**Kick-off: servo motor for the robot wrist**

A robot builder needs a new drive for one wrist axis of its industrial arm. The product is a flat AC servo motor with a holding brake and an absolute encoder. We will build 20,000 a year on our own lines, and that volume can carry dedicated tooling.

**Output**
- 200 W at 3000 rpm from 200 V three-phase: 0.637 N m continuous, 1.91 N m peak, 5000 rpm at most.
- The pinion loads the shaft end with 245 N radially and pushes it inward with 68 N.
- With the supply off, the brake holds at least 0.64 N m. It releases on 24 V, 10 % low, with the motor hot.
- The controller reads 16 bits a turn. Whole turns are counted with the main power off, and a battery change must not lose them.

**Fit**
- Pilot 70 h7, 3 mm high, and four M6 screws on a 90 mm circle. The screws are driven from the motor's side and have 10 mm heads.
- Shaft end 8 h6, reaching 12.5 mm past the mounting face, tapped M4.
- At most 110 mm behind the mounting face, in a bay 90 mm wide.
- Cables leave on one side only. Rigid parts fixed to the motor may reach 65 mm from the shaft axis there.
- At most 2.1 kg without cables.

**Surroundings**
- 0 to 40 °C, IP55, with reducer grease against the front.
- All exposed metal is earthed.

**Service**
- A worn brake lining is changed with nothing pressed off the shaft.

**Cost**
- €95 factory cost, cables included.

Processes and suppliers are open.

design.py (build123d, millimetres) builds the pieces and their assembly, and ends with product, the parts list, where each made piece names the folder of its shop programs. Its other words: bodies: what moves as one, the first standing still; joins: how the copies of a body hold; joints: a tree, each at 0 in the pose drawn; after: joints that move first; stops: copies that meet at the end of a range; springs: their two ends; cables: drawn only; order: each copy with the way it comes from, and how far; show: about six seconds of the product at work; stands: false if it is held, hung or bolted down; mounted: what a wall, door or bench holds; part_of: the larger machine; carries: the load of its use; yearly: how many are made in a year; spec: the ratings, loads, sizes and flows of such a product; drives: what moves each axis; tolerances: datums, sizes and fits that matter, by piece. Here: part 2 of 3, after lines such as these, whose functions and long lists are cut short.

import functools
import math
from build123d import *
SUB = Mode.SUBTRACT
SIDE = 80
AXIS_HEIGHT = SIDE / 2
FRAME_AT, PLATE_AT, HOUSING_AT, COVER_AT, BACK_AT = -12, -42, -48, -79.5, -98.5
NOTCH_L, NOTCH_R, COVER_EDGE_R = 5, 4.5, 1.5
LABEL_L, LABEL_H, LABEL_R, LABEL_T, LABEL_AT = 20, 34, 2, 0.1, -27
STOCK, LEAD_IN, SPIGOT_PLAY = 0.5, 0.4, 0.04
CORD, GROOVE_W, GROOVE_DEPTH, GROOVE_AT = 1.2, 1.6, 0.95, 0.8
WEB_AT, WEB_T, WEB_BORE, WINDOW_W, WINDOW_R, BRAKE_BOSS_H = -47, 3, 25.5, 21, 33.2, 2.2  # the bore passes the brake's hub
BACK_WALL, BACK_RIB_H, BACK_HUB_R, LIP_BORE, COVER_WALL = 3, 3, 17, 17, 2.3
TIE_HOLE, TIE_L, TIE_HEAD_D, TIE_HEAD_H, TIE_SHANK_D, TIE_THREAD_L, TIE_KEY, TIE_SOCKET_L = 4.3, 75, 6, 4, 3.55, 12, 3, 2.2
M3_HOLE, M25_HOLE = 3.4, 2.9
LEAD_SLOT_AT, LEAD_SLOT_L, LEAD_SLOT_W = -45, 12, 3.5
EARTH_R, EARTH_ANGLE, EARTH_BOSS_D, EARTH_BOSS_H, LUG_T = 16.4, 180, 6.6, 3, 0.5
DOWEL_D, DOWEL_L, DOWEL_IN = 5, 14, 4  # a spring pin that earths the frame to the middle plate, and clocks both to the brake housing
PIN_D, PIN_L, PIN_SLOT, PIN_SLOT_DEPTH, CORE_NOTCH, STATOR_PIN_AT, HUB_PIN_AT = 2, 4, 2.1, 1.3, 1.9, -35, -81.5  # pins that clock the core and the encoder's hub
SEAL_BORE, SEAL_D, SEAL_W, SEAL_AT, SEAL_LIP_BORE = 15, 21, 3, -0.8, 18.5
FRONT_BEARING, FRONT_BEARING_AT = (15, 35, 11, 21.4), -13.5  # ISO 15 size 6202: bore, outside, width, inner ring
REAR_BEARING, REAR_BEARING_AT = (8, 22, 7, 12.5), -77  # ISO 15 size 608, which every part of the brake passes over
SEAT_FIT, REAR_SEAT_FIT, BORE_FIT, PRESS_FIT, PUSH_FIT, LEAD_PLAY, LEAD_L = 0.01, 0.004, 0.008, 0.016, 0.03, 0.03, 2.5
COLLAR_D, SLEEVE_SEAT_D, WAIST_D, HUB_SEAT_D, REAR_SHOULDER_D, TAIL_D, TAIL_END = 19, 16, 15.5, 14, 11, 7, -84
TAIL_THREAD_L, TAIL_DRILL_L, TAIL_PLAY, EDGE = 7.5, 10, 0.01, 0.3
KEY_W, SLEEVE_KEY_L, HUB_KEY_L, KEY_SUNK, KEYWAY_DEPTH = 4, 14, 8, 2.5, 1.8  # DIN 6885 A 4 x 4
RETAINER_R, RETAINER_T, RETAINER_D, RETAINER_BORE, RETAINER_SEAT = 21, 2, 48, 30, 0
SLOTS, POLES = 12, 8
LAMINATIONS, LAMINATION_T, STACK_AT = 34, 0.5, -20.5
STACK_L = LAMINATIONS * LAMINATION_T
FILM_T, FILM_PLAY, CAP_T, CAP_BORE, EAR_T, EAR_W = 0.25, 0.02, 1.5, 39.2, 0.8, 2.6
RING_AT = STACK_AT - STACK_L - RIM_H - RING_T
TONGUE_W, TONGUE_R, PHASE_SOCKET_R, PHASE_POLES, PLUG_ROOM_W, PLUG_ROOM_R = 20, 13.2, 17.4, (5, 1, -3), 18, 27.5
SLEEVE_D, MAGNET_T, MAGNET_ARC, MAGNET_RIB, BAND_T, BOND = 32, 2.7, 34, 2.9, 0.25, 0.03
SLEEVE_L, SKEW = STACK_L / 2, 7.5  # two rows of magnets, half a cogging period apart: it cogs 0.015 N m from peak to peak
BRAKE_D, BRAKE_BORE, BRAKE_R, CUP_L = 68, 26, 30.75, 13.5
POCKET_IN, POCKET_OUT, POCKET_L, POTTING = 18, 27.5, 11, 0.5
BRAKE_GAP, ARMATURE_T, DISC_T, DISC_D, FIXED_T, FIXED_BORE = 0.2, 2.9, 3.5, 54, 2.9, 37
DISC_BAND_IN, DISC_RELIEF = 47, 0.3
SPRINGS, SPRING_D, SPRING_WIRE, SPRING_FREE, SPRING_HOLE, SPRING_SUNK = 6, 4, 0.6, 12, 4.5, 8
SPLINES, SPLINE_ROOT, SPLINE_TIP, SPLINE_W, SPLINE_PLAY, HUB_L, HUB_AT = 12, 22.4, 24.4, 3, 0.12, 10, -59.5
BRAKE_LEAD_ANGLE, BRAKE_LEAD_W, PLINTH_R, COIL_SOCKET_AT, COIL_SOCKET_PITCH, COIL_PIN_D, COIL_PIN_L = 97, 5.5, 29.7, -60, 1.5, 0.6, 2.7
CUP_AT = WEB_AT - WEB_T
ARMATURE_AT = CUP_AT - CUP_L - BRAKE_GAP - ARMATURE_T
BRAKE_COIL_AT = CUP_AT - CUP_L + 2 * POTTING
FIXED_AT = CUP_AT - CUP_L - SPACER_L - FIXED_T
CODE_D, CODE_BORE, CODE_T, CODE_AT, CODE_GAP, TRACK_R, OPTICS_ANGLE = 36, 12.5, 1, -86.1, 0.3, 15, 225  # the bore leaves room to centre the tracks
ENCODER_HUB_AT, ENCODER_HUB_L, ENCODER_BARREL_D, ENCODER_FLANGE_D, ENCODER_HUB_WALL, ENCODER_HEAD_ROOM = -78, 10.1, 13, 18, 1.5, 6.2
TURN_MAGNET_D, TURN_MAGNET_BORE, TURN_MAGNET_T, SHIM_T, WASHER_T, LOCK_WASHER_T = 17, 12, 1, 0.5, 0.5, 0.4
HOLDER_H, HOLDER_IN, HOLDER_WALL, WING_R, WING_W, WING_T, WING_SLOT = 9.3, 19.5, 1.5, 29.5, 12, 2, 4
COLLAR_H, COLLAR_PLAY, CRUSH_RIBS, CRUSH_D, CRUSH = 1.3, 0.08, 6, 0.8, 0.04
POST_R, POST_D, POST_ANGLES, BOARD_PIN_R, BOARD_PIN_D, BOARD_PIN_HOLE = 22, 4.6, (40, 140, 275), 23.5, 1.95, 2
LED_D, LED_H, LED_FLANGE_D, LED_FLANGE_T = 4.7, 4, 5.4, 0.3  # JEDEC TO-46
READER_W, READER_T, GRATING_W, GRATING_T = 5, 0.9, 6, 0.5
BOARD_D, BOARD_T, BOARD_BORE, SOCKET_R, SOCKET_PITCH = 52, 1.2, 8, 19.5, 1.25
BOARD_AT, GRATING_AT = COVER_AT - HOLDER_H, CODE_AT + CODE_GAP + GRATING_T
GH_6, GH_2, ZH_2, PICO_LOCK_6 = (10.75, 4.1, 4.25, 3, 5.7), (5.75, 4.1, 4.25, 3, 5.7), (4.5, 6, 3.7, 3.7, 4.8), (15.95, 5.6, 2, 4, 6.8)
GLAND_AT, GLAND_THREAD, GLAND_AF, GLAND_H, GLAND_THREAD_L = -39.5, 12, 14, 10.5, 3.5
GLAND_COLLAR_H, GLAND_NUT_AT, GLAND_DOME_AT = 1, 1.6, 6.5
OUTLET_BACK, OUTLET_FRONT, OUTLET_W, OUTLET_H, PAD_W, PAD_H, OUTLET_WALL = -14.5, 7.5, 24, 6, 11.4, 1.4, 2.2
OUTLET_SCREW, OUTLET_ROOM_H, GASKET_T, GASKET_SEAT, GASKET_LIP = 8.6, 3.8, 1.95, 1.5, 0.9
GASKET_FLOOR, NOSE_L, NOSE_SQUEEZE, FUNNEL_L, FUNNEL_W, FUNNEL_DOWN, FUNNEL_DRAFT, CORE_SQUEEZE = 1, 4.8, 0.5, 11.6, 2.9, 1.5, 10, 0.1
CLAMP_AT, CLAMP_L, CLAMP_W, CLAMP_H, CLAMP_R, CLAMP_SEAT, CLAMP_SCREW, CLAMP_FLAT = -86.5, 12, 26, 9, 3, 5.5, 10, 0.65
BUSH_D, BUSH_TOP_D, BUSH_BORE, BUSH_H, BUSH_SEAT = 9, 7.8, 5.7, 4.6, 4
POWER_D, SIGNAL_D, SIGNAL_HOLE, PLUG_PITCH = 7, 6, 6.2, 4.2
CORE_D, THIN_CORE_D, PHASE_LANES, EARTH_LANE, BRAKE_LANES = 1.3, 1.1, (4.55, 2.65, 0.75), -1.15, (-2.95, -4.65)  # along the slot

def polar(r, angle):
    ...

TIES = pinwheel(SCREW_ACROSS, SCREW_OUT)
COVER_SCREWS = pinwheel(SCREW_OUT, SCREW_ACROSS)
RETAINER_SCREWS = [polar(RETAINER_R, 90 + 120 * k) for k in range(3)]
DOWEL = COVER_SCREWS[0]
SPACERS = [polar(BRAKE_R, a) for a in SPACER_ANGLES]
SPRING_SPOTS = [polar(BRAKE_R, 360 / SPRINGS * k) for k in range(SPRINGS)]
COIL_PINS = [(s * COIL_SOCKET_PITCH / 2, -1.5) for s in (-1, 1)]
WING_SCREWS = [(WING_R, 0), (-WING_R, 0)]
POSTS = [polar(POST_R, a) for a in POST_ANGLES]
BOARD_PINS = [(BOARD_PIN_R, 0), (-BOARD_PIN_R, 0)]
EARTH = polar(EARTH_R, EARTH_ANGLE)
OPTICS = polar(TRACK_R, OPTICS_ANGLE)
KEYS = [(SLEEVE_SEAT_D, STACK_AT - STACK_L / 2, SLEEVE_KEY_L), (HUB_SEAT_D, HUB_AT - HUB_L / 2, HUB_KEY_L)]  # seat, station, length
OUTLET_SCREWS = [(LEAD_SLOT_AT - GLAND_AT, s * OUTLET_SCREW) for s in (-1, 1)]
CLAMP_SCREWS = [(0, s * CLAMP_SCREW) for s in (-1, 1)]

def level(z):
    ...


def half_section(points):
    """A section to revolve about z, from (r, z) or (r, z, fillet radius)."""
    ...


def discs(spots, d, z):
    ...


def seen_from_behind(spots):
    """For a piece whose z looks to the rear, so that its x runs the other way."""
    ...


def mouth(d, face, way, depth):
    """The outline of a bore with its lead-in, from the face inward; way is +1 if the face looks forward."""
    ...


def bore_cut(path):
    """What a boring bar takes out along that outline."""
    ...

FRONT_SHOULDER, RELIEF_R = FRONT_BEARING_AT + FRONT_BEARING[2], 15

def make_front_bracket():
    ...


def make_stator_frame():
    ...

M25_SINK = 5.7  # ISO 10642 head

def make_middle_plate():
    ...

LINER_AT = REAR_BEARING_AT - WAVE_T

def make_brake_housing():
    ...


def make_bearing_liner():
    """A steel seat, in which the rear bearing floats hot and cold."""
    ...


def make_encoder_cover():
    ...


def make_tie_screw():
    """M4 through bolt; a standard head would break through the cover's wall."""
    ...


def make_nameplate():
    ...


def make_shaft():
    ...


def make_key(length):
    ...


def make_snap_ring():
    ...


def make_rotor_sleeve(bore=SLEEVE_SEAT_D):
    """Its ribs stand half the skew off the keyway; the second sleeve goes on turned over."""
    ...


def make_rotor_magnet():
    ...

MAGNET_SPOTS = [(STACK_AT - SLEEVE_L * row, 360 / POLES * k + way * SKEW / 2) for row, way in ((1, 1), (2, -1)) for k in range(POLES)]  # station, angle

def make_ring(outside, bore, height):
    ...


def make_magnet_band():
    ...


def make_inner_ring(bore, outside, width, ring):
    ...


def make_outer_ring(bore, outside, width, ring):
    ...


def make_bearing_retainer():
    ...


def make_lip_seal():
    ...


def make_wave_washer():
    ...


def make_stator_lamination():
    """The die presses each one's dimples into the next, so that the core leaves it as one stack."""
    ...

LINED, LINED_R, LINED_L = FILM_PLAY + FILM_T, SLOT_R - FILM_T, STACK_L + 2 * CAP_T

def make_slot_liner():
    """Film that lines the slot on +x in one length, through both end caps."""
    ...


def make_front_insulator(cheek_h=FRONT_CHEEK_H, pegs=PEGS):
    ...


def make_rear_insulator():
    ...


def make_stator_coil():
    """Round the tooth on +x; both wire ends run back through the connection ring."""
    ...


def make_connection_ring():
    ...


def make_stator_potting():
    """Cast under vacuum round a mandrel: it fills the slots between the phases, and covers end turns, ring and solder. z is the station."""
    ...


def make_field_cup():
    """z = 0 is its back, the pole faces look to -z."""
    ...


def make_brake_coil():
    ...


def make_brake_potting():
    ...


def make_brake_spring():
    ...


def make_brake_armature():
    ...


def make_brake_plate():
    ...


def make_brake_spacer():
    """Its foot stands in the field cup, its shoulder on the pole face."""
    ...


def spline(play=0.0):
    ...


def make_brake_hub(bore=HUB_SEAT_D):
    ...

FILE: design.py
def make_friction_disc(stock=0.0):
    """It rubs on its outer band only."""
    with BuildPart() as disc:
        with BuildSketch(level(-stock)):
            Circle(DISC_D / 2)
            add(spline(SPLINE_PLAY), mode=SUB)
        extrude(amount=DISC_T + 2 * stock, taper=-0.6)
        extrude(discs([(0, 0)], DISC_BAND_IN, DISC_RELIEF), amount=-1, mode=SUB)
        extrude(discs([(0, 0)], DISC_BAND_IN, DISC_T - DISC_RELIEF), amount=1, mode=SUB)
        bore = SPLINE_ROOT / 2 + SPLINE_PLAY
        for face, way in ((DISC_RELIEF, 1), (DISC_T - DISC_RELIEF, -1)):  # lead-ins on the teeth
            revolve(bore_cut([(bore + LEAD_IN, face), (bore - LEAD_IN, face + way * 2 * LEAD_IN)]), axis=Axis.Z, mode=SUB)
    return disc.part


# ---- Encoder

HUB_FLANGE, HUB_FLOOR = CODE_AT - ENCODER_HUB_AT, TAIL_END - SHIM_T - ENCODER_HUB_AT
MAGNET_SEAT_R = TURN_MAGNET_BORE / 2 - BOND
ENCODER_HUB_OUTSIDE = [(ENCODER_BARREL_D / 2 - EDGE, 0), (ENCODER_BARREL_D / 2, -EDGE), (ENCODER_BARREL_D / 2, HUB_FLANGE + 1.2), (ENCODER_FLANGE_D / 2, HUB_FLANGE + 1.2),
                       (ENCODER_FLANGE_D / 2, HUB_FLANGE), (MAGNET_SEAT_R, HUB_FLANGE), (MAGNET_SEAT_R, EDGE - ENCODER_HUB_L), (MAGNET_SEAT_R - EDGE, -ENCODER_HUB_L)]
ENCODER_HUB_BORE = mouth(TAIL_D, 0, 1, -HUB_FLOOR)


def make_encoder_hub():
    with BuildPart() as hub:
        revolve(half_section([(0, 0), *ENCODER_HUB_OUTSIDE, (0, -ENCODER_HUB_L)]), axis=Axis.Z)
        revolve(bore_cut(ENCODER_HUB_BORE), axis=Axis.Z, mode=SUB)
        Hole(M3_HOLE / 2)
        extrude(discs([(0, 0)], ENCODER_HEAD_ROOM, HUB_FLOOR - ENCODER_HUB_WALL), amount=-ENCODER_HUB_L, mode=SUB)
        with BuildSketch(Plane.XZ):  # for the pin that runs in the shaft's slot
            with Locations((0, HUB_PIN_AT - ENCODER_HUB_AT)):
                Circle(PIN_D / 2)
        extrude(amount=-ENCODER_BARREL_D, mode=SUB)
    return hub.part


LAMP_WELL = HOLDER_WALL + LED_FLANGE_T


def lamp_well():
    """Under the holder: room for the lamp's flange, and the way of its tab and leads."""
    with BuildSketch() as well:
        with Locations(OPTICS):
            Circle(LED_FLANGE_D / 2 + 0.15)
        with Locations(polar(TRACK_R + 3.5, OPTICS_ANGLE)):
            Rectangle(7, 2.6, rotation=OPTICS_ANGLE)
    return well.sketch


def make_optics_holder():
    collar = LIP_BORE / 2 - COLLAR_PLAY
    with BuildPart() as holder:
        revolve(half_section([(collar - 1.3, COLLAR_H), (collar - EDGE, COLLAR_H), (collar, COLLAR_H - EDGE), (collar, 0), (HOLDER_IN + HOLDER_WALL + 0.1, 0), (HOLDER_IN + HOLDER_WALL - 0.05, 0.3 - HOLDER_H),
                              (HOLDER_IN + 0.15, 0.3 - HOLDER_H), (HOLDER_IN, -HOLDER_WALL), (collar - 1.2, -HOLDER_WALL)]), axis=Axis.Z)
        with BuildSketch():  # crush ribs, which centre the collar without play
            with PolarLocations(LIP_BORE / 2 + CRUSH - CRUSH_D / 2, CRUSH_RIBS):
                Circle(CRUSH_D / 2)
        extrude(amount=COLLAR_H - EDGE, taper=3)
        with BuildSketch():  # wings; pins and keys set the encoder to the magnets within 2 degrees, and their slots trim 4 each way
            Circle(WING_R + 3.4)
            Rectangle(SIDE, WING_W, mode=Mode.INTERSECT)
            Circle(HOLDER_IN + 0.5, mode=SUB)
            with Locations(*WING_SCREWS):
                SlotCenterToCenter(WING_SLOT, M3_HOLE, rotation=90, mode=SUB)
        extrude(amount=-WING_T)
        extrude(discs(POSTS, POST_D + 0.3, 0), amount=-HOLDER_H, taper=1)
        extrude(discs(POSTS, 1.8, -HOLDER_H), amount=HOLDER_H - 2.5, taper=0.5, mode=SUB)
        with BuildSketch():  # ribs under the board's pins
            with Locations(*[(x - math.copysign(1.2, x), y) for x, y in BOARD_PINS]):
                SlotOverall(5, 2.6)
        extrude(amount=-HOLDER_H, taper=1)
        with BuildSketch(level(-HOLDER_H)):  # one round pin, and one with flats that only clocks the board
            with Locations(*BOARD_PINS):
                Circle(BOARD_PIN_D / 2)
            with Locations(*[(BOARD_PIN_R + s * 1.1, 0) for s in (-1, 1)]):
                Rectangle(1, BOARD_PIN_HOLE, mode=SUB)
        extrude(amount=-BOARD_T)
        with BuildSketch(level(-HOLDER_WALL)):  # roof over the lamp's leads
            with Locations(polar(HOLDER_IN - 1, OPTICS_ANGLE)):
                Rectangle(3, 5, rotation=OPTICS_ANGLE)
        extrude(amount=-HOLDER_WALL)
        extrude(discs([OPTICS], LED_D + 3, -HOLDER_WALL), amount=GRATING_AT - COVER_AT + HOLDER_WALL, taper=1)
        extrude(discs([OPTICS], LED_D + 0.1, 0), amount=-HOLDER_H, mode=SUB)
        extrude(lamp_well(), amount=-LAMP_WELL, mode=SUB)
    return holder.part


def make_encoder_lamp():
    with BuildPart() as lamp:
        revolve(half_section([(0, 0), (LED_D / 2, 0), (LED_D / 2, LED_H - 0.8), (LED_D / 2 - 0.4, LED_H - 0.8), (LED_D / 2 - 0.4, LED_H, 0.7), (0, LED_H)]), axis=Axis.Z)
        with BuildSketch():
            Circle(LED_FLANGE_D / 2)
            with Locations((LED_FLANGE_D / 2, 0)):
                Rectangle(2, 1)  # index tab
        extrude(amount=LED_FLANGE_T)
    return lamp.part


def make_plate(length, width, height):
    with BuildPart() as plate:
        Box(length, width, height, align=(Align.CENTER, Align.CENTER, Align.MIN))
    return plate.part


BOARD_HOLE = 2.4


def make_encoder_board():
    with BuildPart() as board:
        add(make_ring(BOARD_D, BOARD_BORE, BOARD_T))
        with Locations(*seen_from_behind(POSTS)):
            Hole(BOARD_HOLE / 2)
        with Locations(*seen_from_behind(BOARD_PINS)):
            Hole(BOARD_PIN_HOLE / 2)
    return board.part


def socket_mouth(width, depth, height, inserted, fit=0.0):
    with BuildSketch(Plane.XZ.offset(inserted - depth / 2)) as section:
        with Locations((0, height / 2)):
            Rectangle(width - 1.8 + fit, 0.68 * height + fit)
        with Locations((0.6, 0.84 * height)):
            Rectangle(1, 0.16 * height)  # key
    return section.sketch


def make_socket(width, depth, height, inserted, plug_l):
    """Side entry; its mouth looks to +y."""
    with BuildPart() as socket:
        add(make_plate(width, depth, height))
        extrude(socket_mouth(width, depth, height, inserted), amount=-inserted, mode=SUB)
    return socket.part


def make_coil_socket():
    with BuildPart() as socket:
        add(make_socket(*ZH_2))
        extrude(discs(COIL_PINS, COIL_PIN_D, 0), amount=-COIL_PIN_L)
    return socket.part


def make_socket_plug(width, depth, height, inserted, plug_l):
    with BuildPart() as plug:
        extrude(socket_mouth(width, depth, height, inserted, PUSH_FIT), amount=-plug_l)
    return plug.part


# ---- Cable outlets; these stand with z up, as on the motor

def outlet_plan(inset, z):
    with BuildSketch(level(z)) as plan:
        with Locations(((OUTLET_BACK + OUTLET_FRONT) / 2, 0)):
            RectangleRounded(OUTLET_FRONT - OUTLET_BACK - 2 * inset, OUTLET_W - 2 * inset, max(1.5 - inset, 0.6))
    return plan.sketch


def outlet_room(z):
    with BuildSketch(level(z)) as room:
        add(outlet_plan(OUTLET_WALL + 0.3, 0))
        with Locations(*[(x, y * 1.15) for x, y in OUTLET_SCREWS]):
            SlotCenterToCenter(OUTLET_SCREW * 0.3, 5.4, rotation=90, mode=SUB)
    return room.sketch


def make_power_outlet(hole=GLAND_THREAD):
    top = OUTLET_H + PAD_H
    with BuildPart() as outlet:
        extrude(outlet_plan(0, 0), amount=OUTLET_H, taper=1.5)
        fillet(outlet.faces().sort_by(Axis.Z)[-1].edges(), 0.5)
        with BuildSketch(level(OUTLET_H)):
            Circle(OUTLET_FRONT - 0.7)
            with Locations((OUTLET_BACK + 0.7, 0)):
                Rectangle(-OUTLET_BACK - 0.7, PAD_W, align=(Align.MIN, Align.CENTER))
        extrude(amount=PAD_H)
        extrude(outlet_plan(GASKET_LIP, 0), amount=GASKET_SEAT, mode=SUB)
        extrude(outlet_room(GASKET_SEAT), amount=OUTLET_ROOM_H - GASKET_SEAT, mode=SUB)
        extrude(discs([(0, 0)], hole, top), amount=OUTLET_ROOM_H - top, mode=SUB)  # M12 x 1
        with Locations(level(OUTLET_H)), Locations(*OUTLET_SCREWS):
            CounterSinkHole(M25_HOLE / 2, M25_SINK / 2, OUTLET_H, 90)
    return outlet.part


def funnel_mouth():
    """Where the cores bend from the gasket's nose toward the gland."""
    with BuildSketch(level(GASKET_FLOOR)) as funnel:
        with Locations((LEAD_SLOT_AT - GLAND_AT, 0)):
            SlotOverall(FUNNEL_L, FUNNEL_W, rotation=90)
    return funnel.sketch


def make_outlet_gasket():
    """Its floor shuts the outlet off from the housings' joints. Its nose seals in the middle plate's slot and round each core, and takes any pull off the plugs."""
    with BuildPart() as gasket:
        extrude(outlet_plan(GASKET_LIP + 0.2, 0), amount=GASKET_SEAT)
        extrude(outlet_room(GASKET_FLOOR), amount=GASKET_SEAT - GASKET_FLOOR, mode=SUB)
        with BuildSketch():  # sealing bead, which also rings each screw
            add(outlet_plan(GASKET_LIP + 0.5, 0))
            add(outlet_plan(OUTLET_WALL, 0), mode=SUB)
            with Locations(*OUTLET_SCREWS):
                Circle(M25_HOLE / 2 + 0.7)
        extrude(amount=GASKET_T)
        slot = Pos(LEAD_SLOT_AT - GLAND_AT, 0)
        with BuildSketch(), Locations(slot):
            SlotOverall(LEAD_SLOT_L + NOSE_SQUEEZE, LEAD_SLOT_W + NOSE_SQUEEZE, rotation=90)
        extrude(amount=-NOSE_L, taper=1)
        chamfer(gasket.faces().sort_by(Axis.Z)[0].edges(), LEAD_IN)
        extrude(funnel_mouth(), amount=-GASKET_FLOOR - FUNNEL_DOWN, taper=FUNNEL_DRAFT, mode=SUB)
        for lanes, d in (((*PHASE_LANES, EARTH_LANE), CORE_D), (BRAKE_LANES, THIN_CORE_D)):
            with Locations(slot), Locations(*[(0, y) for y in lanes]):
                Hole((d - CORE_SQUEEZE) / 2)
        with Locations(*OUTLET_SCREWS):
            Hole(M25_HOLE / 2)
    return gasket.part


def make_gland():
    r = GLAND_AF / 2 - 0.1
    with BuildPart() as gland:
        with BuildSketch(level(GLAND_NUT_AT)):
            RegularPolygon(GLAND_AF / 2, 6, major_radius=False, rotation=30)
            Circle(GLAND_AF / 2 + 0.6, mode=Mode.INTERSECT)
        extrude(amount=GLAND_DOME_AT - GLAND_NUT_AT)
        revolve(half_section([(0, GLAND_DOME_AT), (r, GLAND_DOME_AT), (r, GLAND_H, 2), (0, GLAND_H)]), axis=Axis.Z)
        extrude(discs([(0, 0)], GLAND_THREAD, GLAND_NUT_AT), amount=-GLAND_NUT_AT - GLAND_THREAD_L)
        extrude(discs([(0, 0)], 2 * r, 0), amount=GLAND_COLLAR_H)
        Hole(POWER_D / 2)
        extrude(discs([(0, 0)], POWER_D + 2.4, -GLAND_THREAD_L), amount=7, mode=SUB)
    return gland.part


def make_cable_clamp():
    with BuildPart() as clamp:
        with BuildSketch():
            RectangleRounded(CLAMP_L, CLAMP_W, CLAMP_R)
        extrude(amount=CLAMP_H, taper=1.5)
        fillet(clamp.faces().sort_by(Axis.Z)[-1].edges(), 1)
        with BuildSketch(level(CLAMP_SEAT)):
            with Locations(*[(x, y * 1.3) for x, y in CLAMP_SCREWS]):
                SlotCenterToCenter(CLAMP_SCREW * 0.6, 6.2, rotation=90)
        extrude(amount=CLAMP_H - CLAMP_SEAT, taper=-2, mode=SUB)
        with BuildSketch():  # cored from below
            RectangleRounded(CLAMP_L - 3, CLAMP_W - 3, CLAMP_R - 1.5)
            Circle(CLAMP_L / 2, mode=SUB)
            with Locations(*CLAMP_SCREWS):
                Rectangle(5.4, 12, mode=SUB)
        extrude(amount=CLAMP_SEAT - 1.5, taper=1, mode=SUB)
        revolve(bore_cut([(BUSH_D / 2 + 0.15, 0), (BUSH_TOP_D / 2 + 0.2, BUSH_SEAT), (SIGNAL_HOLE / 2, BUSH_SEAT), (SIGNAL_HOLE / 2 + 0.1, CLAMP_H - 0.5), (SIGNAL_HOLE / 2 + 0.5, CLAMP_H)]), axis=Axis.Z, mode=SUB)
        extrude(discs(CLAMP_SCREWS, M25_HOLE, 0), amount=CLAMP_SEAT, taper=-0.6, mode=SUB)
    return clamp.part


def make_cable_bush():
    with BuildPart() as bush:
        revolve(half_section([(BUSH_BORE / 2, 0), (BUSH_D / 2, 0), (BUSH_TOP_D / 2, BUSH_H), (BUSH_BORE / 2, BUSH_H)]), axis=Axis.Z)
    return bush.part


# ---- Plugs and terminals; the wires enter at z = 0, and a latch lies on +y

LATCH = [(-0.2, -1.5), (2, -1.5), (2.6, -9), (4, -9), (3.4, 5.5), (2.2, 7), (0.8, 5.4), (0.8, 4.4), (2.1, 4.4), (2, 0), (-0.2, 0)]
SMALL_PLUG_WALL, MARKER_L = 0.7, 10


def cavities(columns, rows):
    return [(p.position.X, p.position.Y) for p in GridLocations(PLUG_PITCH, PLUG_PITCH, columns, rows).local_locations]


def make_plug(columns, rows, body_l, nose_l, wall, shrouded=False, latch=1.0):
    width, height = columns * PLUG_PITCH + 2 * wall, rows * PLUG_PITCH + 2 * wall
    with BuildPart() as plug:
        with BuildSketch():
            RectangleRounded(width, height, 0.5)
        extrude(amount=body_l)
        with BuildSketch(level(body_l)):
            if shrouded:
                RectangleRounded(width - wall, height - wall, 1.2)
            else:
                with Locations(*cavities(columns, rows)):
                    RectangleRounded(PLUG_PITCH - 0.5, PLUG_PITCH - 0.5, 0.6)
        extrude(amount=nose_l)
        for z, size, depth in ((0, 3, 5), (body_l + nose_l, 2.4, -nose_l)):
            with BuildSketch(level(z)):
                with Locations(*cavities(columns, rows)):
                    Rectangle(size, size)
            extrude(amount=depth, mode=SUB)
        with BuildSketch(Plane.YZ):  # latch: a lever on a web, with its hook toward the nose
            Polygon(*[(height / 2 + latch * y, body_l + z) for y, z in LATCH], align=None)
        extrude(amount=2, both=True)
    return plug.part


def make_contact_lock(columns):
    """The bar under a two-row plug that keeps its contacts in."""
    with BuildPart() as lock:
        with BuildSketch():
            with Locations((0, -PLUG_PITCH - SMALL_PLUG_WALL)):
                RectangleRounded(columns * PLUG_PITCH, 2.4, 0.4, align=(Align.CENTER, Align.MAX))
        extrude(amount=8)
    return lock.part


def make_bullet_cover(d, length):
    with BuildPart() as cover:
        revolve(half_section([(0.9, 0), (2.1, 0), (2.3, 10), (d / 2, 11.5), (d / 2, length, 0.2), (d / 2 - 0.5, length), (d / 2 - 0.5, 11.8), (1.39, 10), (1.39, 1.5), (0.9, 1.5)]), axis=Axis.Z)
    return cover.part


def make_bullet(socket):
    with BuildPart() as bullet:
        head = [(2.3, 12.5), (2.3, 21), (2, 21), (2, 13), (0, 13)] if socket else [(1.4, 12), (1.95, 13), (1.95, 21, 1.6), (0, 21)]
        revolve(half_section([(0, 6), (0.9, 6), (0.9, 1.5), (1.4, 1.5), (1.4, 10.5), *head]), axis=Axis.Z)
    return bullet.part


def make_earth_lug():
    with BuildPart() as lug:
        with BuildSketch():
            Circle(2.8)
            Rectangle(7, 3, align=(Align.MIN, Align.CENTER))
            Circle(1.6, mode=SUB)
        extrude(amount=LUG_T)
        with Locations((4, 0, 0)):
            Box(3, 3, 2, align=(Align.MIN, Align.CENTER, Align.MIN))
    return lug.part


# ---- Standard parts

def make_cap_screw(d, length, head_d, head_h, key):
    with BuildPart() as screw:
        revolve(half_section([(0, head_h), (head_d / 2 - 0.3, head_h), (head_d / 2, head_h - 0.3), (head_d / 2, 0), (d / 2, 0), (d / 2, 0.4 - length), (d / 2 - 0.4, -length), (0, -length)]), axis=Axis.Z)
        with BuildSketch(level(head_h)):
            RegularPolygon(key / 2, 6, major_radius=False)
        extrude(amount=-0.55 * head_h, mode=SUB)
    return screw.part


def make_pan_screw(d, length, head_d, head_h):
    with BuildPart() as screw:
        revolve(half_section([(0, head_h), (head_d / 2, head_h, 0.55 * head_h), (head_d / 2, 0), (d / 2, 0), (d / 2, 0.3 - length), (d / 2 - 0.3, -length), (0, -length)]), axis=Axis.Z)
        with BuildSketch(level(head_h)):
            Rectangle(d, d / 5)
            Rectangle(d / 5, d)
        extrude(amount=-0.55 * head_h, mode=SUB)
    return screw.part


def make_sunk_screw(d, length, head_d, key):
    with BuildPart() as screw:
        revolve(half_section([(0, 0), (head_d / 2, 0), (d / 2, (d - head_d) / 2), (d / 2, 0.3 - length), (d / 2 - 0.3, -length), (0, -length)]), axis=Axis.Z)
        with BuildSketch():
            RegularPolygon(key / 2, 6, major_radius=False)
        extrude(amount=-0.44 * d, mode=SUB)
    return screw.part


def make_spring_pin(d, length):
    """ISO 8752, closed up in its hole; its slit is left out"""
    with BuildPart() as pin:
        add(make_ring(d + PUSH_FIT, 0.6 * d, length))
        chamfer(pin.edges().filter_by(GeomType.CIRCLE).group_by(SortBy.RADIUS)[-1], 0.1 * d)
    return pin.part


def make_dowel_pin(d, length):
    with BuildPart() as pin:
        Cylinder(d / 2, length, align=(Align.CENTER, Align.CENTER, Align.MIN))
        chamfer(pin.edges().filter_by(GeomType.CIRCLE), 0.1 * d)
    return pin.part


def make_o_ring(bore):
    with BuildPart() as ring:
        Torus((bore + CORD) / 2, CORD / 2)
    return ring.part


# ---- Places

def at(station, spot=(0, 0), turn=0):
    """On the axis or beside it, with z to the shaft end."""
    return Location(Plane(origin=(station, spot[0], AXIS_HEIGHT + spot[1]), x_dir=(0, 1, 0), z_dir=(1, 0, 0))) * Rot(0, 0, turn)


def backward(station, spot=(0, 0), turn=0):
    """The same, with z to the rear."""
    return at(station, spot, turn) * Rot(0, 180, 0)


def on_top(station, spot=(0, 0), height=0):
    return Location((station + spot[0], spot[1], SIDE + height))


def aimed(start, toward, up=(0, 0, 1)):
    z = (Vector(toward) - Vector(start)).normalized()
    return Location(Plane(origin=start, x_dir=Vector(up).cross(z), z_dir=z))


def point(place, *local):
    return tuple(round(v, 2) for v in (place * Pos(*local)).position)


GROOVE_MID = GROOVE_AT + GROOVE_W / 2
SOCKET = backward(BOARD_AT - BOARD_T, (0, SOCKET_R))
LAMP_SOCKET = backward(BOARD_AT - BOARD_T, polar(SOCKET_R, OPTICS_ANGLE), OPTICS_ANGLE - 90)
PHASE_SOCKET = backward(RING_AT, (0, PHASE_SOCKET_R))
COIL_SOCKET = at(COIL_SOCKET_AT, polar(PLINTH_R, BRAKE_LEAD_ANGLE), BRAKE_LEAD_ANGLE + 90) * Rot(90, 0, 0)
LUG = backward(WEB_AT + EARTH_BOSS_H + LUG_T, EARTH, EARTH_ANGLE + 90)
STATOR_PIN = at(STATOR_PIN_AT, (0.5 - SIDE / 2, 0)) * Rot(0, 90, 0)
HUB_PIN = at(HUB_PIN_AT, (0, ENCODER_BARREL_D / 2)) * Rot(90, 0, 0)
MOTOR_PLUG = aimed((-47, 30, 99), (-40, 52, 87), up=(1, 0, -0.3))
BRAKE_PLUG = aimed((-30, 18, 109.5), (-11, 29, 108), up=(0.1, -0.1, 1))
RED_PLUG = aimed((-8, 20, 108), (0, 3, 100), up=(1, 0.5, -0.1))
BLACK_PLUG = aimed((-5, 42, 101), (12, 44, 108), up=(-0.3, 0.3, 1))
PLUS_BULLET = aimed((0, -5, 85), (-14, -16, 100))
MINUS_BULLET = aimed((9, 16, 81), (31, 11, 72))
PLUS_MARKER = aimed((9, 7.5, 86.5), (4, 0, 83.5))
MINUS_MARKER = aimed((2.5, 25, 99.5), (4, 19, 88))

if __name__ == "__main__":
    lamination, slot_liner, coil, magnet, sleeve = make_stator_lamination(), make_slot_liner(), make_stator_coil(), make_rotor_magnet(), make_rotor_sleeve()
    sleeve_key, hub_key = (at(station, (0, d / 2 - KEY_SUNK)) * make_key(length) for d, station, length in KEYS)
    spring, spacer, marker, washer = make_brake_spring(), make_brake_spacer(), make_ring(3.4, 1.7, MARKER_L), make_ring(7, 3.2, WASHER_T)
    small_o_ring, large_o_ring = make_o_ring(70), make_o_ring(71)
    tie_screw, brake_screw = make_tie_screw(), make_cap_screw(3, 28, 5.5, 3, 2.5)
    retainer_screw, clamp_screw = make_pan_screw(2.5, 16, 5, 2.1), make_pan_screw(2.5, 10, 5, 2.1)
    cover_screw, short_screw, board_screw = make_pan_screw(3, 20, 5.6, 2.4), make_pan_screw(3, 6, 5.6, 2.4), make_pan_screw(2.2, 6.5, 4.2, 1.8)
    outlet_screw = make_sunk_screw(2.5, 10, 5.6, 1.5)
    assembly = Compound(children=[
        at(0) * make_front_bracket(),  # Front bracket-1
        at(FRAME_AT) * make_stator_frame(),  # Stator frame-1
        at(PLATE_AT) * make_middle_plate(),  # Middle plate-1
        at(HOUSING_AT) * make_brake_housing(),  # Brake housing-1
        at(COVER_AT) * make_encoder_cover(),  # Encoder cover-1
        Location((LABEL_AT, -SIDE / 2, AXIS_HEIGHT), (90, 0, 0)) * make_nameplate(),  # Nameplate-1
        backward(PLATE_AT + DOWEL_IN, DOWEL) * make_spring_pin(DOWEL_D, DOWEL_L),  # Bonding pin-1
        STATOR_PIN * make_dowel_pin(PIN_D, PIN_L),  # Stator pin-1
        HUB_PIN * make_spring_pin(PIN_D, PIN_L),  # Key pin-1
        *[backward(COVER_AT, spot) * tie_screw for spot in TIES],  # Tie screw
        *[backward(BACK_AT + NOTCH_L, spot) * cover_screw for spot in COVER_SCREWS],  # Cover screw
        *[at(face - GROOVE_MID) * small_o_ring for face in (FRAME_AT, COVER_AT)],  # End O-ring
        *[at(station) * large_o_ring for station in (PLATE_AT + GROOVE_MID, HOUSING_AT - GROOVE_MID)],  # Middle O-ring
        at(SEAL_AT) * make_lip_seal(),  # Lip seal-1
        at(FRONT_BEARING_AT) * make_outer_ring(*FRONT_BEARING),  # Front bearing outer ring-1
        at(FRONT_BEARING_AT) * make_inner_ring(*FRONT_BEARING),  # Front bearing inner ring-1
        at(FRONT_SHOULDER) * make_snap_ring(),  # Snap ring-1
        at(FRONT_BEARING_AT - RETAINER_T) * make_bearing_retainer(),  # Bearing retainer-1
        *[at(RETAINER_SEAT, spot) * retainer_screw for spot in RETAINER_SCREWS],  # Retainer screw
        at(REAR_BEARING_AT) * make_outer_ring(*REAR_BEARING),  # Rear bearing outer ring-1
        at(REAR_BEARING_AT) * make_inner_ring(*REAR_BEARING),  # Rear bearing inner ring-1
        at(LINER_AT) * make_bearing_liner(),  # Bearing liner-1
        at(LINER_AT) * make_wave_washer(),  # Wave washer-1
        at(0) * make_shaft(),  # Shaft-1
        sleeve_key,  # Sleeve key-1
        hub_key,  # Hub key-1
        *[facing(STACK_AT - SLEEVE_L) * sleeve for facing in (at, backward)],  # Rotor sleeve
        *[at(station, turn=angle) * magnet for station, angle in MAGNET_SPOTS],  # Rotor magnet
        at(STACK_AT - STACK_L) * make_magnet_band(),  # Magnet band-1
        *[at(STACK_AT - LAMINATION_T * (k + 1)) * lamination for k in range(LAMINATIONS)],  # Stator lamination

        at(STACK_AT) * make_front_insulator(),  # Front insulator-1
        backward(STACK_AT - STACK_L) * make_rear_insulator(),  # Rear insulator-1
        *[at(STACK_AT + CAP_T - LINED_L, turn=360 / SLOTS * (k + 0.5)) * slot_liner for k in range(SLOTS)],  # Slot liner
        *[at(STACK_AT - STACK_L / 2, turn=360 / SLOTS * k) * coil for k in range(SLOTS)],  # Stator coil
        at(RING_AT) * make_connection_ring(),  # Connection ring-1
        at(0) * make_stator_potting(),  # Stator potting-1
        PHASE_SOCKET * make_socket(*PICO_LOCK_6),  # Phase socket-1
        PHASE_SOCKET * make_socket_plug(*PICO_LOCK_6),  # Phase plug-1
        LUG * make_earth_lug(),  # Earth lug-1
        at(WEB_AT + EARTH_BOSS_H + LUG_T, EARTH) * make_ring(6, 3.2, LOCK_WASHER_T),  # Earth washer-1
        at(WEB_AT + EARTH_BOSS_H + LUG_T + LOCK_WASHER_T, EARTH) * short_screw,  # Earth screw-1
        at(CUP_AT) * make_field_cup(),  # Brake field cup-1
        at(BRAKE_COIL_AT) * make_brake_coil(),  # Brake coil-1
        at(CUP_AT - CUP_L + POTTING) * make_brake_potting(),  # Brake potting-1
        COIL_SOCKET * make_coil_socket(),  # Coil socket-1
        COIL_SOCKET * make_socket_plug(*ZH_2),  # Coil plug-1
        *[at(ARMATURE_AT + ARMATURE_T, spot) * spring for spot in SPRING_SPOTS],  # Brake spring
        at(ARMATURE_AT) * make_brake_armature(),  # Brake armature-1
        at(ARMATURE_AT - DISC_T) * make_friction_disc(),  # Friction disc-1
        at(HUB_AT - HUB_L) * make_brake_hub(),  # Brake hub-1
        *[at(FIXED_AT + FIXED_T, spot) * spacer for spot in SPACERS],  # Brake spacer
        at(FIXED_AT) * make_brake_plate(),  # Brake plate-1
        *[backward(FIXED_AT, spot) * brake_screw for spot in SPACERS],  # Brake screw
        at(COVER_AT) * make_optics_holder(),  # Optics holder-1
        *[backward(COVER_AT - WING_T, spot) * washer for spot in WING_SCREWS],  # Holder washer
        *[backward(COVER_AT - WING_T - WASHER_T, spot) * short_screw for spot in WING_SCREWS],  # Holder screw
        backward(COVER_AT - HOLDER_WALL, OPTICS, OPTICS_ANGLE + 180) * make_encoder_lamp(),  # Encoder lamp-1
        backward(GRATING_AT, OPTICS, OPTICS_ANGLE) * make_plate(GRATING_W, GRATING_W, GRATING_T),  # Encoder grating-1
        at(ENCODER_HUB_AT) * make_encoder_hub(),  # Encoder hub-1
        backward(CODE_AT) * make_ring(CODE_D, CODE_BORE, CODE_T),  # Encoder disc-1
        backward(CODE_AT - CODE_T) * make_ring(TURN_MAGNET_D, TURN_MAGNET_BORE, TURN_MAGNET_T),  # Turn magnet-1
        backward(TAIL_END) * make_ring(TAIL_D - 0.1, 3.2, SHIM_T),  # Hub shim-1
        backward(TAIL_END - SHIM_T - ENCODER_HUB_WALL) * make_cap_screw(3, 8, 5.5, 3, 2.5),  # Hub screw-1
        backward(BOARD_AT) * make_encoder_board(),  # Encoder board-1
        at(BOARD_AT, OPTICS, OPTICS_ANGLE) * make_plate(READER_W, READER_W, READER_T),  # Encoder reader-1
        *[backward(BOARD_AT - BOARD_T, spot) * board_screw for spot in POSTS],  # Board screw
        SOCKET * make_socket(*GH_6),  # Encoder socket-1
        SOCKET * make_socket_plug(*GH_6),  # Encoder plug-1
        LAMP_SOCKET * make_socket(*GH_2),  # Lamp socket-1
        LAMP_SOCKET * make_socket_plug(*GH_2),  # Lamp plug-1
        on_top(GLAND_AT) * make_outlet_gasket(),  # Outlet gasket-1
        on_top(GLAND_AT) * make_power_outlet(),  # Power outlet-1
        *[on_top(GLAND_AT, spot, OUTLET_H - 0.05) * outlet_screw for spot in OUTLET_SCREWS],  # Outlet screw
        on_top(GLAND_AT, height=OUTLET_H + PAD_H) * make_gland(),  # Cable gland-1
        on_top(CLAMP_AT, height=-CLAMP_FLAT) * make_cable_bush(),  # Cable bush-1
        on_top(CLAMP_AT, height=-CLAMP_FLAT) * make_cable_clamp(),  # Cable clamp-1
        *[on_top(CLAMP_AT, spot, CLAMP_SEAT - CLAMP_FLAT) * clamp_screw for spot in CLAMP_SCREWS],  # Clamp screw
        MOTOR_PLUG * make_plug(2, 2, 15, 10, 1.6, shrouded=True),  # Motor plug-1
        BRAKE_PLUG * make_plug(2, 1, 13, 9, 1, shrouded=True, latch=0.6),  # Brake plug-1
        RED_PLUG * make_plug(2, 2, 11, 8, SMALL_PLUG_WALL),  # Battery plug-1
        RED_PLUG * make_contact_lock(2),  # Battery plug lock-1
        BLACK_PLUG * make_plug(3, 2, 10, 9, SMALL_PLUG_WALL),  # Signal plug-1
        BLACK_PLUG * make_contact_lock(3),  # Signal plug lock-1
        PLUS_BULLET * make_bullet(True),  # Bullet socket-1
        PLUS_BULLET * make_bullet_cover(6.8, 24),  # Socket cover-1
        MINUS_BULLET * make_bullet(False),  # Bullet pin-1
        MINUS_BULLET * make_bullet_cover(5, 24),  # Pin cover-1
        *[place * marker for place in (PLUS_MARKER, MINUS_MARKER)],  # Marker sleeve
    ])


# ---- Wiring

def cable(d, finish, points, leaves=None, arrives=None):
    """Each point heads from the one before it to the one after it, unless it is a pair of point and heading."""
    spots, given = zip(*(p if len(p) == 2 else (p, None) for p in points))
    ways = [(Vector(b) - Vector(a)).normalized() for a, b in zip(spots, spots[1:])]
    ways = [Vector(leaves or ways[0]), *(a + b for a, b in zip(ways, ways[1:])), Vector(arrives or ways[-1])]
    return {"d": d, "finish": finish, "through": [["frame", list(p), [round(v, 3) for v in Vector(g or w).normalized()]] for p, g, w in zip(spots, given, ways)]}


def heading(place, *local):
    return tuple(round(v, 4) for v in (place * Pos(*local)).position - place.position)


def shifted(points, by):
    return [tuple(round(a + b, 2) for a, b in zip(p, by)) for p in points]


def inside(place, z, spot=(0, 0), way=1):
    """A point of a lead that runs along the z of a plug, sleeve or terminal."""
    return point(place, *spot, z), heading(place, 0, 0, way)


def core(d, finish, points, plug, cavity):
    """A core that runs through those points into one cavity of a plug."""
    return cable(d, finish, [*points, inside(plug, 0, cavity), inside(plug, 4, cavity)])


def battery_lead(finish, contact, points, marker, bullet):
    """Crimped into one contact with a battery core of the encoder cable."""
    cavity = contact[0], contact[1] + 0.55
    return cable(1.6, finish, [inside(RED_PLUG, 4, cavity, -1), inside(RED_PLUG, 0, cavity, -1), *points, inside(marker, 0), inside(marker, MARKER_L), inside(bullet, 0), inside(bullet, 5)])


def from_gland(y):
    """Down from the gland and through the gasket's nose."""
    return [(GLAND_AT, y * 0.5, SIDE + 11), (GLAND_AT - 2.7, y * 0.6, SIDE + 3.9), *[((LEAD_SLOT_AT, y, SIDE - down), DOWN) for down in (FUNNEL_DOWN, NOSE_L)]]


def plug_entry(place, sizes, x, out=0):
    """Where a core meets the plug of an inner socket, or a point that far before it."""
    _, depth, height, inserted, plug_l = sizes
    return point(place, x, depth / 2 - inserted + plug_l + out, height / 2), heading(place, 0, -1, 0)


DOWN, UP, LAMP_LEADS_Z = (0, 0, -1), (0, 0, 1), 0.9 - HOLDER_H - BOARD_T
POWER_WAY = [(GLAND_AT, 0, SIDE + 10), ((GLAND_AT, 0, 98), UP), (-40, 5.5, 111.5), (-39.5, 15, 119), (-35, 29, 122), (-30, 43, 115), (-23, 53, 102), (-4, 52, 84), (6, 42, 75), (13, 26, 70), (15, 7, 69),
             (11, -16, 78), (0, -24, 87), (-11, -24, 95), (-25, -19, 102), (-35, -11, 109)]
POWER_SLEEVE = [POWER_WAY[-1], (-42, -4, 114), (-47, 3, 117)]
POWER_FAN = [POWER_SLEEVE[-1], (-51, 13, 115.5), (-51, 21, 108)]
SIGNAL_WAY = [(CLAMP_AT, 0, SIDE - 4), ((CLAMP_AT, 0, SIDE + 7), UP), (-82.5, 0, 98), (-73, 1, 104.5), (-60, 2, 107), (-50, 8, 110), (-40, 19, 112), (-33, 30, 114), (-25.5, 40, 109.5), (-17.5, 43.5, 101), (-10.5, 38.5, 92), (-7.5, 26, 86), (-11, 11, 84),
              (-17, -3, 88), (-25, -13, 93), (-35, -18, 101), (-43.5, -15.5, 111), (-50.5, -6, 118.5), (-52.5, 7, 122), (-49, 19, 119)]
SIGNAL_SLEEVE = [SIGNAL_WAY[-1], (-44, 29, 114), (-39, 37, 108)]
SIGNAL_FAN = [SIGNAL_SLEEVE[-1], (-31, 39.5, 102), (-22, 36.5, 99.5)]
BUNDLE = [(-0.9, 0, -0.9), (0.9, 0, -0.9), (-0.9, 0, 0.9), (0.9, 0, 0.9), (0, 0, -2), (0, 0, 2)]
BATTERY_CONTACTS = cavities(2, 2)[1::2]
PHASES, SIGNALS = ("red", "white", "blue"), ("red", "black", "orange", "grey", "yellow", "white")

# Rails, all from the robot's controller, which also holds the fuses, the overload trip, the brake's suppressor and the stop circuit:
#   200 V three-phase, 2 A rms, 6 A rms at peak torque: motor plug, power cable, phase socket of the connection ring;
#     earth to the lug on the middle plate, and on through the bonding pin, the bare joint faces and the tie screws to the other housings
#   24 V, 0.4 A: brake plug, two black cores of the power cable, coil socket, brake coil; with the supply off the springs hold the shaft.
#     These cores are insulated for 300 V, and the stator's resin lies between them and all that is live
#   5 V, 0.15 A and the RS-485 pair: signal plug, encoder cable, encoder socket; the board feeds the lamp through the lamp socket
#   3.6 V battery, 20 uA: battery plug or the two bullet leads, encoder cable, turn counter
# Cores are drawn only outside their jackets, and the encoder cable without its screen
cables = [
    cable(POWER_D, "black rubber", POWER_WAY, leaves=UP),
    cable(POWER_D + 1, "#2a2d2c rubber", POWER_SLEEVE),
    *[core(CORE_D, f"{colour} plastic", shifted(POWER_FAN, by), MOTOR_PLUG, cavity) for colour, by, cavity in zip(("red", "white", "blue", "#8fc43c"), BUNDLE, cavities(2, 2))],
    *[core(THIN_CORE_D, "black plastic", shifted([*POWER_FAN[:2], (-48.5, 18, 108), (-41, 15.5, 106.5)], by), BRAKE_PLUG, cavity) for by, cavity in zip(((2, 0, 0), (2, 0, -1.2)), cavities(2, 1))],
    *[cable(CORE_D, f"{colour} plastic", [*from_gland(lane), (LEAD_SLOT_AT, (lane + pole) / 2, AXIS_HEIGHT + PLUG_ROOM_R + 1), plug_entry(PHASE_SOCKET, PICO_LOCK_6, -pole)], leaves=DOWN)
      for colour, lane, pole in zip(PHASES, PHASE_LANES, PHASE_POLES)],
    cable(CORE_D, "#8fc43c plastic", [*from_gland(EARTH_LANE), *[(LEAD_SLOT_AT - 0.2, y, z) for y, z in ((-2.8, 69.8), (-9.5, 63.5), (-15, 55))], point(LUG, 7, 0, 1)], leaves=DOWN, arrives=heading(LUG, -1, 0, 0)),
    *[cable(THIN_CORE_D, "black plastic", [*from_gland(lane), *[plug_entry(COIL_SOCKET, ZH_2, x, out) for out in (7.3, 0)]], leaves=DOWN) for lane, (x, _) in zip(BRAKE_LANES, COIL_PINS)],
    cable(SIGNAL_D, "black rubber", SIGNAL_WAY, leaves=UP),
    cable(SIGNAL_D + 0.8, "#2a2d2c rubber", SIGNAL_SLEEVE),
    *[core(THIN_CORE_D, f"{colour} plastic", shifted([*SIGNAL_FAN, (-13, 36.5, 99.5)], by), BLACK_PLUG, cavity) for colour, by, cavity in zip(("red", "black", "yellow", "white"), BUNDLE, cavities(3, 2)[:2] + cavities(3, 2)[4:])],
    *[core(THIN_CORE_D, f"{colour} plastic", shifted([*SIGNAL_FAN[:2], (-21, 35.5, 101), (-14.5, 30, 103)], by), RED_PLUG, (x, y - 0.8)) for colour, by, (x, y) in zip(("orange", "grey"), BUNDLE[4:], BATTERY_CONTACTS)],
    battery_lead("#e0405a plastic", BATTERY_CONTACTS[0], [(-5, 26.5, 110), (0, 29.5, 107), (7, 22.5, 102.5), (10, 16, 96)], PLUS_MARKER, PLUS_BULLET),
    battery_lead("black plastic", BATTERY_CONTACTS[1], [(-6, 28.5, 112), (-0.5, 32, 112), (3.5, 31, 107)], MINUS_MARKER, MINUS_BULLET),
    *[cable(0.8, f"{colour} plastic", [(CLAMP_AT - 1, (k - 2.5) * 0.85, SIDE - 4), (CLAMP_AT - 3.4, (k - 2.5), SIDE - 9.5), point(SOCKET, (2.5 - k) * SOCKET_PITCH, 4.7, 2.1)], leaves=DOWN, arrives=DOWN) for k, colour in enumerate(SIGNALS)],
    *[cable(0.8, f"{colour} plastic", [point(LAMP_SOCKET, x, y, z) for y, z in ((4.7, 2.1), (9.5, -1), (9.5, -6.2), (5, LAMP_LEADS_Z), (TRACK_R - SOCKET_R + 1, LAMP_LEADS_Z))], leaves=heading(LAMP_SOCKET, 0, 1, 0), arrives=heading(LAMP_SOCKET, 0, -1, 0))
      for colour, x in (("red", SOCKET_PITCH / 2), ("black", -SOCKET_PITCH / 2))],
]


def copies(name, count):
    return [f"{name}-{k + 1}" for k in range(count)]


def made(material, finish, **more):
    return {"material": material, "finish": finish, **more}


def bought(name, finish, material, grams, **more):
    return {"bought": name, "finish": finish, "material": material, "grams": grams, **more}


def put(way, travel, *names, **more):
    return {"put": [n if n[0] == "@" or n[-1].isdigit() else n + "-1" for n in names], "from": list(way), "travel": travel, **more}


def formed(how, *names):
    return {"put": list(names), "in_place": how}


def first(name):
    return {"put": [name + "-1"]}


FRONT, REAR, BLACK, BLACK_PLASTIC = (1, 0, 0), (-1, 0, 0), "#151516 paint", "#151516 plastic"
STACK, COILS, MAGNETS, SPRING_COPIES = copies("Stator lamination", LAMINATIONS), copies("Stator coil", SLOTS), copies("Rotor magnet", len(MAGNET_SPOTS)), copies("Brake spring", SPRINGS)
SLEEVES, SLOT_LINERS = copies("Rotor sleeve", 2), copies("Slot liner", SLOTS)

pieces = {
    "Front bracket": made("aluminium A380", BLACK),  # its turned mounting face is masked and stays bright
    "Stator frame": made("aluminium 6063-T6", BLACK),
    "Middle plate": made("aluminium A380", BLACK),
    "Brake housing": made("aluminium A380", BLACK),
    "Encoder cover": made("aluminium A380", BLACK),
    "Nameplate": made("PET", "#e6e3d6 plastic"),
    "Tie screw": made("bolt steel 23MnB4", "blackened steel", threads=[{"male": True, "d": 4, "pitch": 0.7, "from": [0, 0, TIE_THREAD_L - TIE_L], "to": [0, 0, -TIE_L]}]),  # fitted with thread lock
    "Shaft": made("steel C45", "steel"),
    "Bearing retainer": made("steel DC01", "zinc steel"),
    "Bearing liner": made("steel C45", "steel"),
    "Rotor sleeve": made("sintered steel", "steel"),
    "Stator lamination": made("electrical steel M400-50A", "steel"),
    "Front insulator": made("PBT-GF30 V0", "#e8dfc4 plastic"),
    "Rear insulator": made("PBT-GF30 V0", "#e8dfc4 plastic"),
    "Connection ring": made("FR4", "green"),
    "Brake field cup": made("sintered steel", "blackened steel"),
    "Brake spring": made("spring steel", "steel"),
    "Brake armature": made("steel DC01", "steel"),
    "Brake plate": made("steel DC01", "steel"),
    "Brake spacer": made("free-cutting steel 11SMnPb30", "steel"),
    "Friction disc": made("bakelite", "#5a4630 plastic"),  # phenolic friction compound
    "Brake hub": made("sintered steel", "steel"),
    "Encoder hub": made("aluminium 6061-T6", "aluminium"),
    "Optics holder": made("PBT-GF30", BLACK_PLASTIC),
    "Encoder board": made("FR4", "green"),
    "Power outlet": made("PBT-GF30 V0", BLACK_PLASTIC),
    "Outlet gasket": made("rubber NBR", "black rubber"),
    "Cable clamp": made("PBT-GF30", BLACK_PLASTIC),
    "Cable bush": made("rubber NBR", "black rubber"),
    "Front bearing outer ring": {"bought": "BEARING 6202"},  # both bearings are sealed and greased, with C3 play
    "Front bearing inner ring": {"bought": "BEARING 6202"},
    "Rear bearing outer ring": {"bought": "BEARING 608"},
    "Rear bearing inner ring": {"bought": "BEARING 608"},
    "Lip seal": bought("radial shaft seal G 15x21x3 NBR", "black rubber", "rubber NBR", 1),
    "Wave washer": bought("nested bearing preload wave washer for 22 mm, free height 3.2, 100 N at 1", "blackened steel", "spring steel", 0.6, flexible=True),
    "Snap ring": bought("snap ring SW 15 for shafts, without lugs", "blackened steel", "spring steel", 0.5, flexible=True),
    "Bonding pin": bought("spring pin ISO 8752 5x14, stainless", "steel", "stainless spring steel 301", 1.3),
    "Stator pin": {"bought": "ISO2338 2x4"},  # m6
    "Key pin": bought("spring pin ISO 8752 2x4, stainless", "steel", "stainless spring steel 301", 0.06),
    "End O-ring": {"bought": "ORING 70x1.2", "material": "rubber NBR"},
    "Middle O-ring": {"bought": "ORING 71x1.2", "material": "rubber NBR"},
    "Sleeve key": bought("parallel key DIN 6885 A 4x4x14", "steel", "steel C45", 1.7),
    "Hub key": bought("parallel key DIN 6885 A 4x4x8", "steel", "steel C45", 0.9),
    "Rotor magnet": bought("NdFeB N38SH arc magnet, nickel plated", "nickel", "NdFeB", 1.75),
    "Magnet band": bought("aramid roving in epoxy, wound on", "#c9a94a plastic", "aramid cord", 0.7),
    "Stator coil": bought("enamelled copper magnet wire 0.45 class F, 82 turns, 0.53 ohm", "copper", "copper", 7.1),
    "Slot liner": bought("polyester slot insulation film 0.25 x 20 on the reel, class B", "white plastic", "PET", 0.25),  # the winding line cuts it off and creases it as it pushes it in
    "Stator potting": bought("heat-conducting epoxy casting resin, class F", "#202020 plastic", "epoxy", 30),
    "Brake coil": bought("self-bonding copper magnet wire 0.236, 1050 turns in layers, 59 ohm: brake coil 24 V 9.8 W, 1.9 N m", "copper", "copper", 60),
    "Brake potting": bought("epoxy potting resin", "#202020 plastic", "epoxy", 4),
    "Encoder disc": bought("chrome-on-glass 16-bit absolute code disc 36x12.5x1", "clear", "glass", 2.3),
    "Encoder grating": bought("chrome-on-glass reticle 6x6x0.5", "clear", "glass", 0.05),
    "Encoder reader": bought("16-bit absolute encoder photodiode array, opto QFN 5x5, 5 V", BLACK_PLASTIC, "epoxy", 0.07),
    "Encoder lamp": bought("infrared LED 850 nm 30 mA in TO-46 lens can", "nickel", "steel", 0.3),
    "Turn magnet": bought("bonded NdFeB ring magnet 17x12x1, two poles across", "#3a3a3a plastic", "NdFeB", 0.7),
    "Encoder socket": bought("JST GH socket SM06B-GHS-TB", "#e8dfc4 plastic", "PA6", 0.3),
    "Encoder plug": bought("JST GH plug GHR-06V-S", "white plastic", "PBT-GF30", 0.2),
    "Lamp socket": bought("JST GH socket SM02B-GHS-TB", "#e8dfc4 plastic", "PA6", 0.15),
    "Lamp plug": bought("JST GH plug GHR-02V-S", "white plastic", "PBT-GF30", 0.1),
    "Phase socket": bought("Molex Pico-Lock 2.0 socket 205338-0006, 250 V 6.5 A", BLACK_PLASTIC, "PA6", 0.4),  # every other pole is used
    "Phase plug": bought("Molex Pico-Lock 2.0 plug, 6 poles, with crimp contacts, 250 V 6.5 A", BLACK_PLASTIC, "PA6", 0.3),
    "Coil socket": bought("JST ZH socket S2B-ZR, 50 V 1 A", "#e8dfc4 plastic", "PA6", 0.1),
    "Coil plug": bought("JST ZH plug ZHR-2, 50 V 1 A", "white plastic", "PA6", 0.05),
    "Earth lug": bought("crimp ring terminal M3 with earthing teeth, 0.5 mm2", "tin", "copper", 0.3),
    "Cable gland": bought("cable gland M12x1 for 7 mm cable, IP68", BLACK_PLASTIC, "PA6", 2, threads=[{"male": True, "d": GLAND_THREAD, "pitch": 1, "from": [0, 0, 0], "to": [0, 0, -GLAND_THREAD_L]}]),
    "Motor plug": bought("4-pole latching plug with crimp contacts, 4.2 pitch, 600 V 9 A", "#e6dfb4 plastic", "PA6", 3.5),
    "Brake plug": bought("2-pole latching plug with crimp contacts, 4.2 pitch, 600 V 9 A", "#e6dfb4 plastic", "PA6", 2),
    "Battery plug": bought("4-pole latching plug with crimp contacts, 4.2 pitch, red", "#d8362a plastic", "PA6", 2),
    "Battery plug lock": bought("4-pole latching plug with crimp contacts, 4.2 pitch, red", "#e6dfb4 plastic", "PA6", 0.2),
    "Signal plug lock": bought("6-pole latching plug with crimp contacts, 4.2 pitch, black", "#e6dfb4 plastic", "PA6", 0.3),
    "Signal plug": bought("6-pole latching plug with crimp contacts, 4.2 pitch, black", BLACK_PLASTIC, "PA6", 2.5),
    "Bullet socket": bought("crimp bullet terminal 4 mm, female", "tin", "brass C260", 0.7),
    "Bullet pin": bought("crimp bullet terminal 4 mm, male", "tin", "brass C260", 0.6),
    "Socket cover": bought("translucent cover for a female bullet terminal", "#dfe2dc plastic", "PVC", 0.3),
    "Pin cover": bought("translucent cover for a male bullet terminal", "#dfe2dc plastic", "PVC", 0.2),
    "Marker sleeve": bought("wire marker sleeve", "white plastic", "PVC", 0.1),
    "Hub shim": bought("precision shim ring 3.2x6.9x0.5", "steel", "steel", 0.1),  # picked in steps of 0.05
    "Earth washer": bought("serrated lock washer DIN 6798 A 3.2", "zinc steel", "spring steel", 0.05),
    "Holder washer": {"bought": "ISO7089 M3"},
    "Cover screw": {"bought": "ISO7045 M3x20, thread lock", "finish": "blackened steel"},
    "Retainer screw": {"bought": "ISO7045 M2.5x16 self-sealing, thread lock", "finish": "blackened steel"},  # the rubber ring in its head keeps grease out; left undrawn
    "Clamp screw": {"bought": "ISO7045 M2.5x10, thread lock"},
    "Outlet screw": {"bought": "ISO10642 M2.5x10, thread lock", "finish": "blackened steel"},
    "Earth screw": {"bought": "ISO7045 M3x6, thread lock"},
    "Holder screw": {"bought": "ISO7045 M3x6, thread lock"},
    "Brake screw": {"bought": "ISO4762 M3x28, thread lock"},
    "Hub screw": {"bought": "ISO4762 M3x8, thread lock"},
    "Board screw": {"bought": "TAPPING 2.2x6.5"},
}
for name, piece in pieces.items():
    if "bought" not in piece:
        piece["folder"] = name.lower().replace(" ", "_")

product = {
    "name": "AC servo motor 200 W with brake and absolute encoder",
    "yearly": 20000,
    "part_of": "industrial robot wrist",
    "stands": False,
    "mounted": ["Front bracket-1"],
    "pieces": pieces,
    "bodies": {
        "frame": ["Front bracket-1"],
        "rotor": ["Shaft-1", "Sleeve key-1", "Hub key-1", *SLEEVES, *MAGNETS, "Magnet band-1", "Snap ring-1", "Front bearing inner ring-1", "Rear bearing inner ring-1", "Brake hub-1", "Friction disc-1",
                  "Encoder hub-1", "Key pin-1", "Encoder disc-1", "Turn magnet-1", "Hub shim-1", "Hub screw-1"],  # the friction disc also floats along its splines
        "armature": ["Brake armature-1"],
    },
    "joins": [
        *[[name, "Stator frame-1", "press"] for name in STACK],  # the frame is shrunk on hot
        *[[*pair, "press"] for pair in zip(STACK, STACK[1:])],  # by their dimples
        *[[name, "Stator potting-1", "glue"] for name in ("Front insulator-1", "Rear insulator-1", "Connection ring-1", *SLOT_LINERS, *COILS)],
        ["Front insulator-1", STACK[0], "glue"], ["Rear insulator-1", STACK[-1], "glue"],  # pushed on, then held by the winding and the resin
        *[[name, "Connection ring-1", "solder"] for name in (*COILS, "Phase socket-1")],
        ["Stator pin-1", "Stator frame-1", "press"], ["Key pin-1", "Encoder hub-1", "press"],
        ["Bonding pin-1", "Stator frame-1", "press"], ["Bonding pin-1", "Middle plate-1", "press"],
        ["Bearing liner-1", "Brake housing-1", "press"],
        *[[name, "Shaft-1", "press"] for name in (*SLEEVES, "Brake hub-1", "Front bearing inner ring-1", "Rear bearing inner ring-1")],
        *[[name, SLEEVES[k // POLES], "glue"] for k, name in enumerate(MAGNETS)],
        *[["Magnet band-1", name, "glue"] for name in MAGNETS],
        ["Lip seal-1", "Front bracket-1", "press"],
        ["Brake potting-1", "Brake field cup-1", "glue"], ["Brake coil-1", "Brake potting-1", "glue"],
        ["Coil socket-1", "Brake potting-1", "glue"], ["Brake coil-1", "Coil socket-1", "solder"],
        ["Encoder disc-1", "Encoder hub-1", "glue"], ["Turn magnet-1", "Encoder hub-1", "glue"],
        ["Encoder lamp-1", "Optics holder-1", "glue"], ["Encoder grating-1", "Optics holder-1", "glue"],
        *[[name + "-1", "Encoder board-1", "solder"] for name in ("Encoder reader", "Encoder socket", "Lamp socket")],
        *[[name + " plug-1", name + " socket-1", "press"] for name in ("Encoder", "Lamp", "Phase", "Coil")],  # they also latch
        ["Socket cover-1", "Bullet socket-1", "press"], ["Pin cover-1", "Bullet pin-1", "press"],
        ["Nameplate-1", "Stator frame-1", "glue"],
    ],
    "joints": [
        {"name": "brake", "type": "slide", "on": "frame", "moves": "armature", "at": [ARMATURE_AT, 0, AXIS_HEIGHT], "axis": FRONT, "range": [0, BRAKE_GAP]},  # the brake coil pulls it open
        {"name": "rotor", "type": "hinge", "on": "frame", "moves": "rotor", "at": [FRONT_BEARING_AT, 0, AXIS_HEIGHT], "axis": FRONT, "after": {"brake": BRAKE_GAP}},
    ],
    "stops": [{"joint": "brake", "at": 0, "between": ["Brake armature-1", "Friction disc-1"]}, {"joint": "brake", "at": BRAKE_GAP, "between": ["Brake armature-1", "Brake field cup-1"]}],
    "springs": [{"copy": name, "from": ["frame", point(at(CUP_AT - CUP_L + SPRING_SUNK, spot), 0, 0, 0)], "to": ["armature", point(at(ARMATURE_AT + ARMATURE_T, spot), 0, 0, 0)]} for name, spot in zip(SPRING_COPIES, SPRING_SPOTS)],
    "drives": [{"joint": "rotor", "by": [STACK[LAMINATIONS // 2], MAGNETS[0]], "rated": 0.637, "peak": 1.91, "speed": 5000 * 6, "brake": True}],
    "cables": cables,
    "order": [
        first("Front bracket"),
        put(REAR, 8, "End O-ring-1"),
        put(REAR, 16, "Front bearing inner ring", "Front bearing outer ring"), put(REAR, 6, "Bearing retainer"), put(FRONT, 22, *copies("Retainer screw", 3)),
        {"group": "rotor", "steps": [
            first("Shaft"), put(UP, 6, "Sleeve key"), *[put(REAR, 65, name) for name in SLEEVES],
            *[put((0, *polar(1, angle)), 6, name) for (_, angle), name in zip(MAGNET_SPOTS, MAGNETS)], formed("wound", "Magnet band-1"),
            put(UP, 6, "Hub key"), put(REAR, 26, "Brake hub"), put(REAR, 16, "Rear bearing inner ring", "Rear bearing outer ring")]},
        put(REAR, 32, "@rotor"),  # a sleeve through the seal's bore backs the inner ring
        put(FRONT, 16, "Snap ring"), put(FRONT, 16, "Lip seal"),
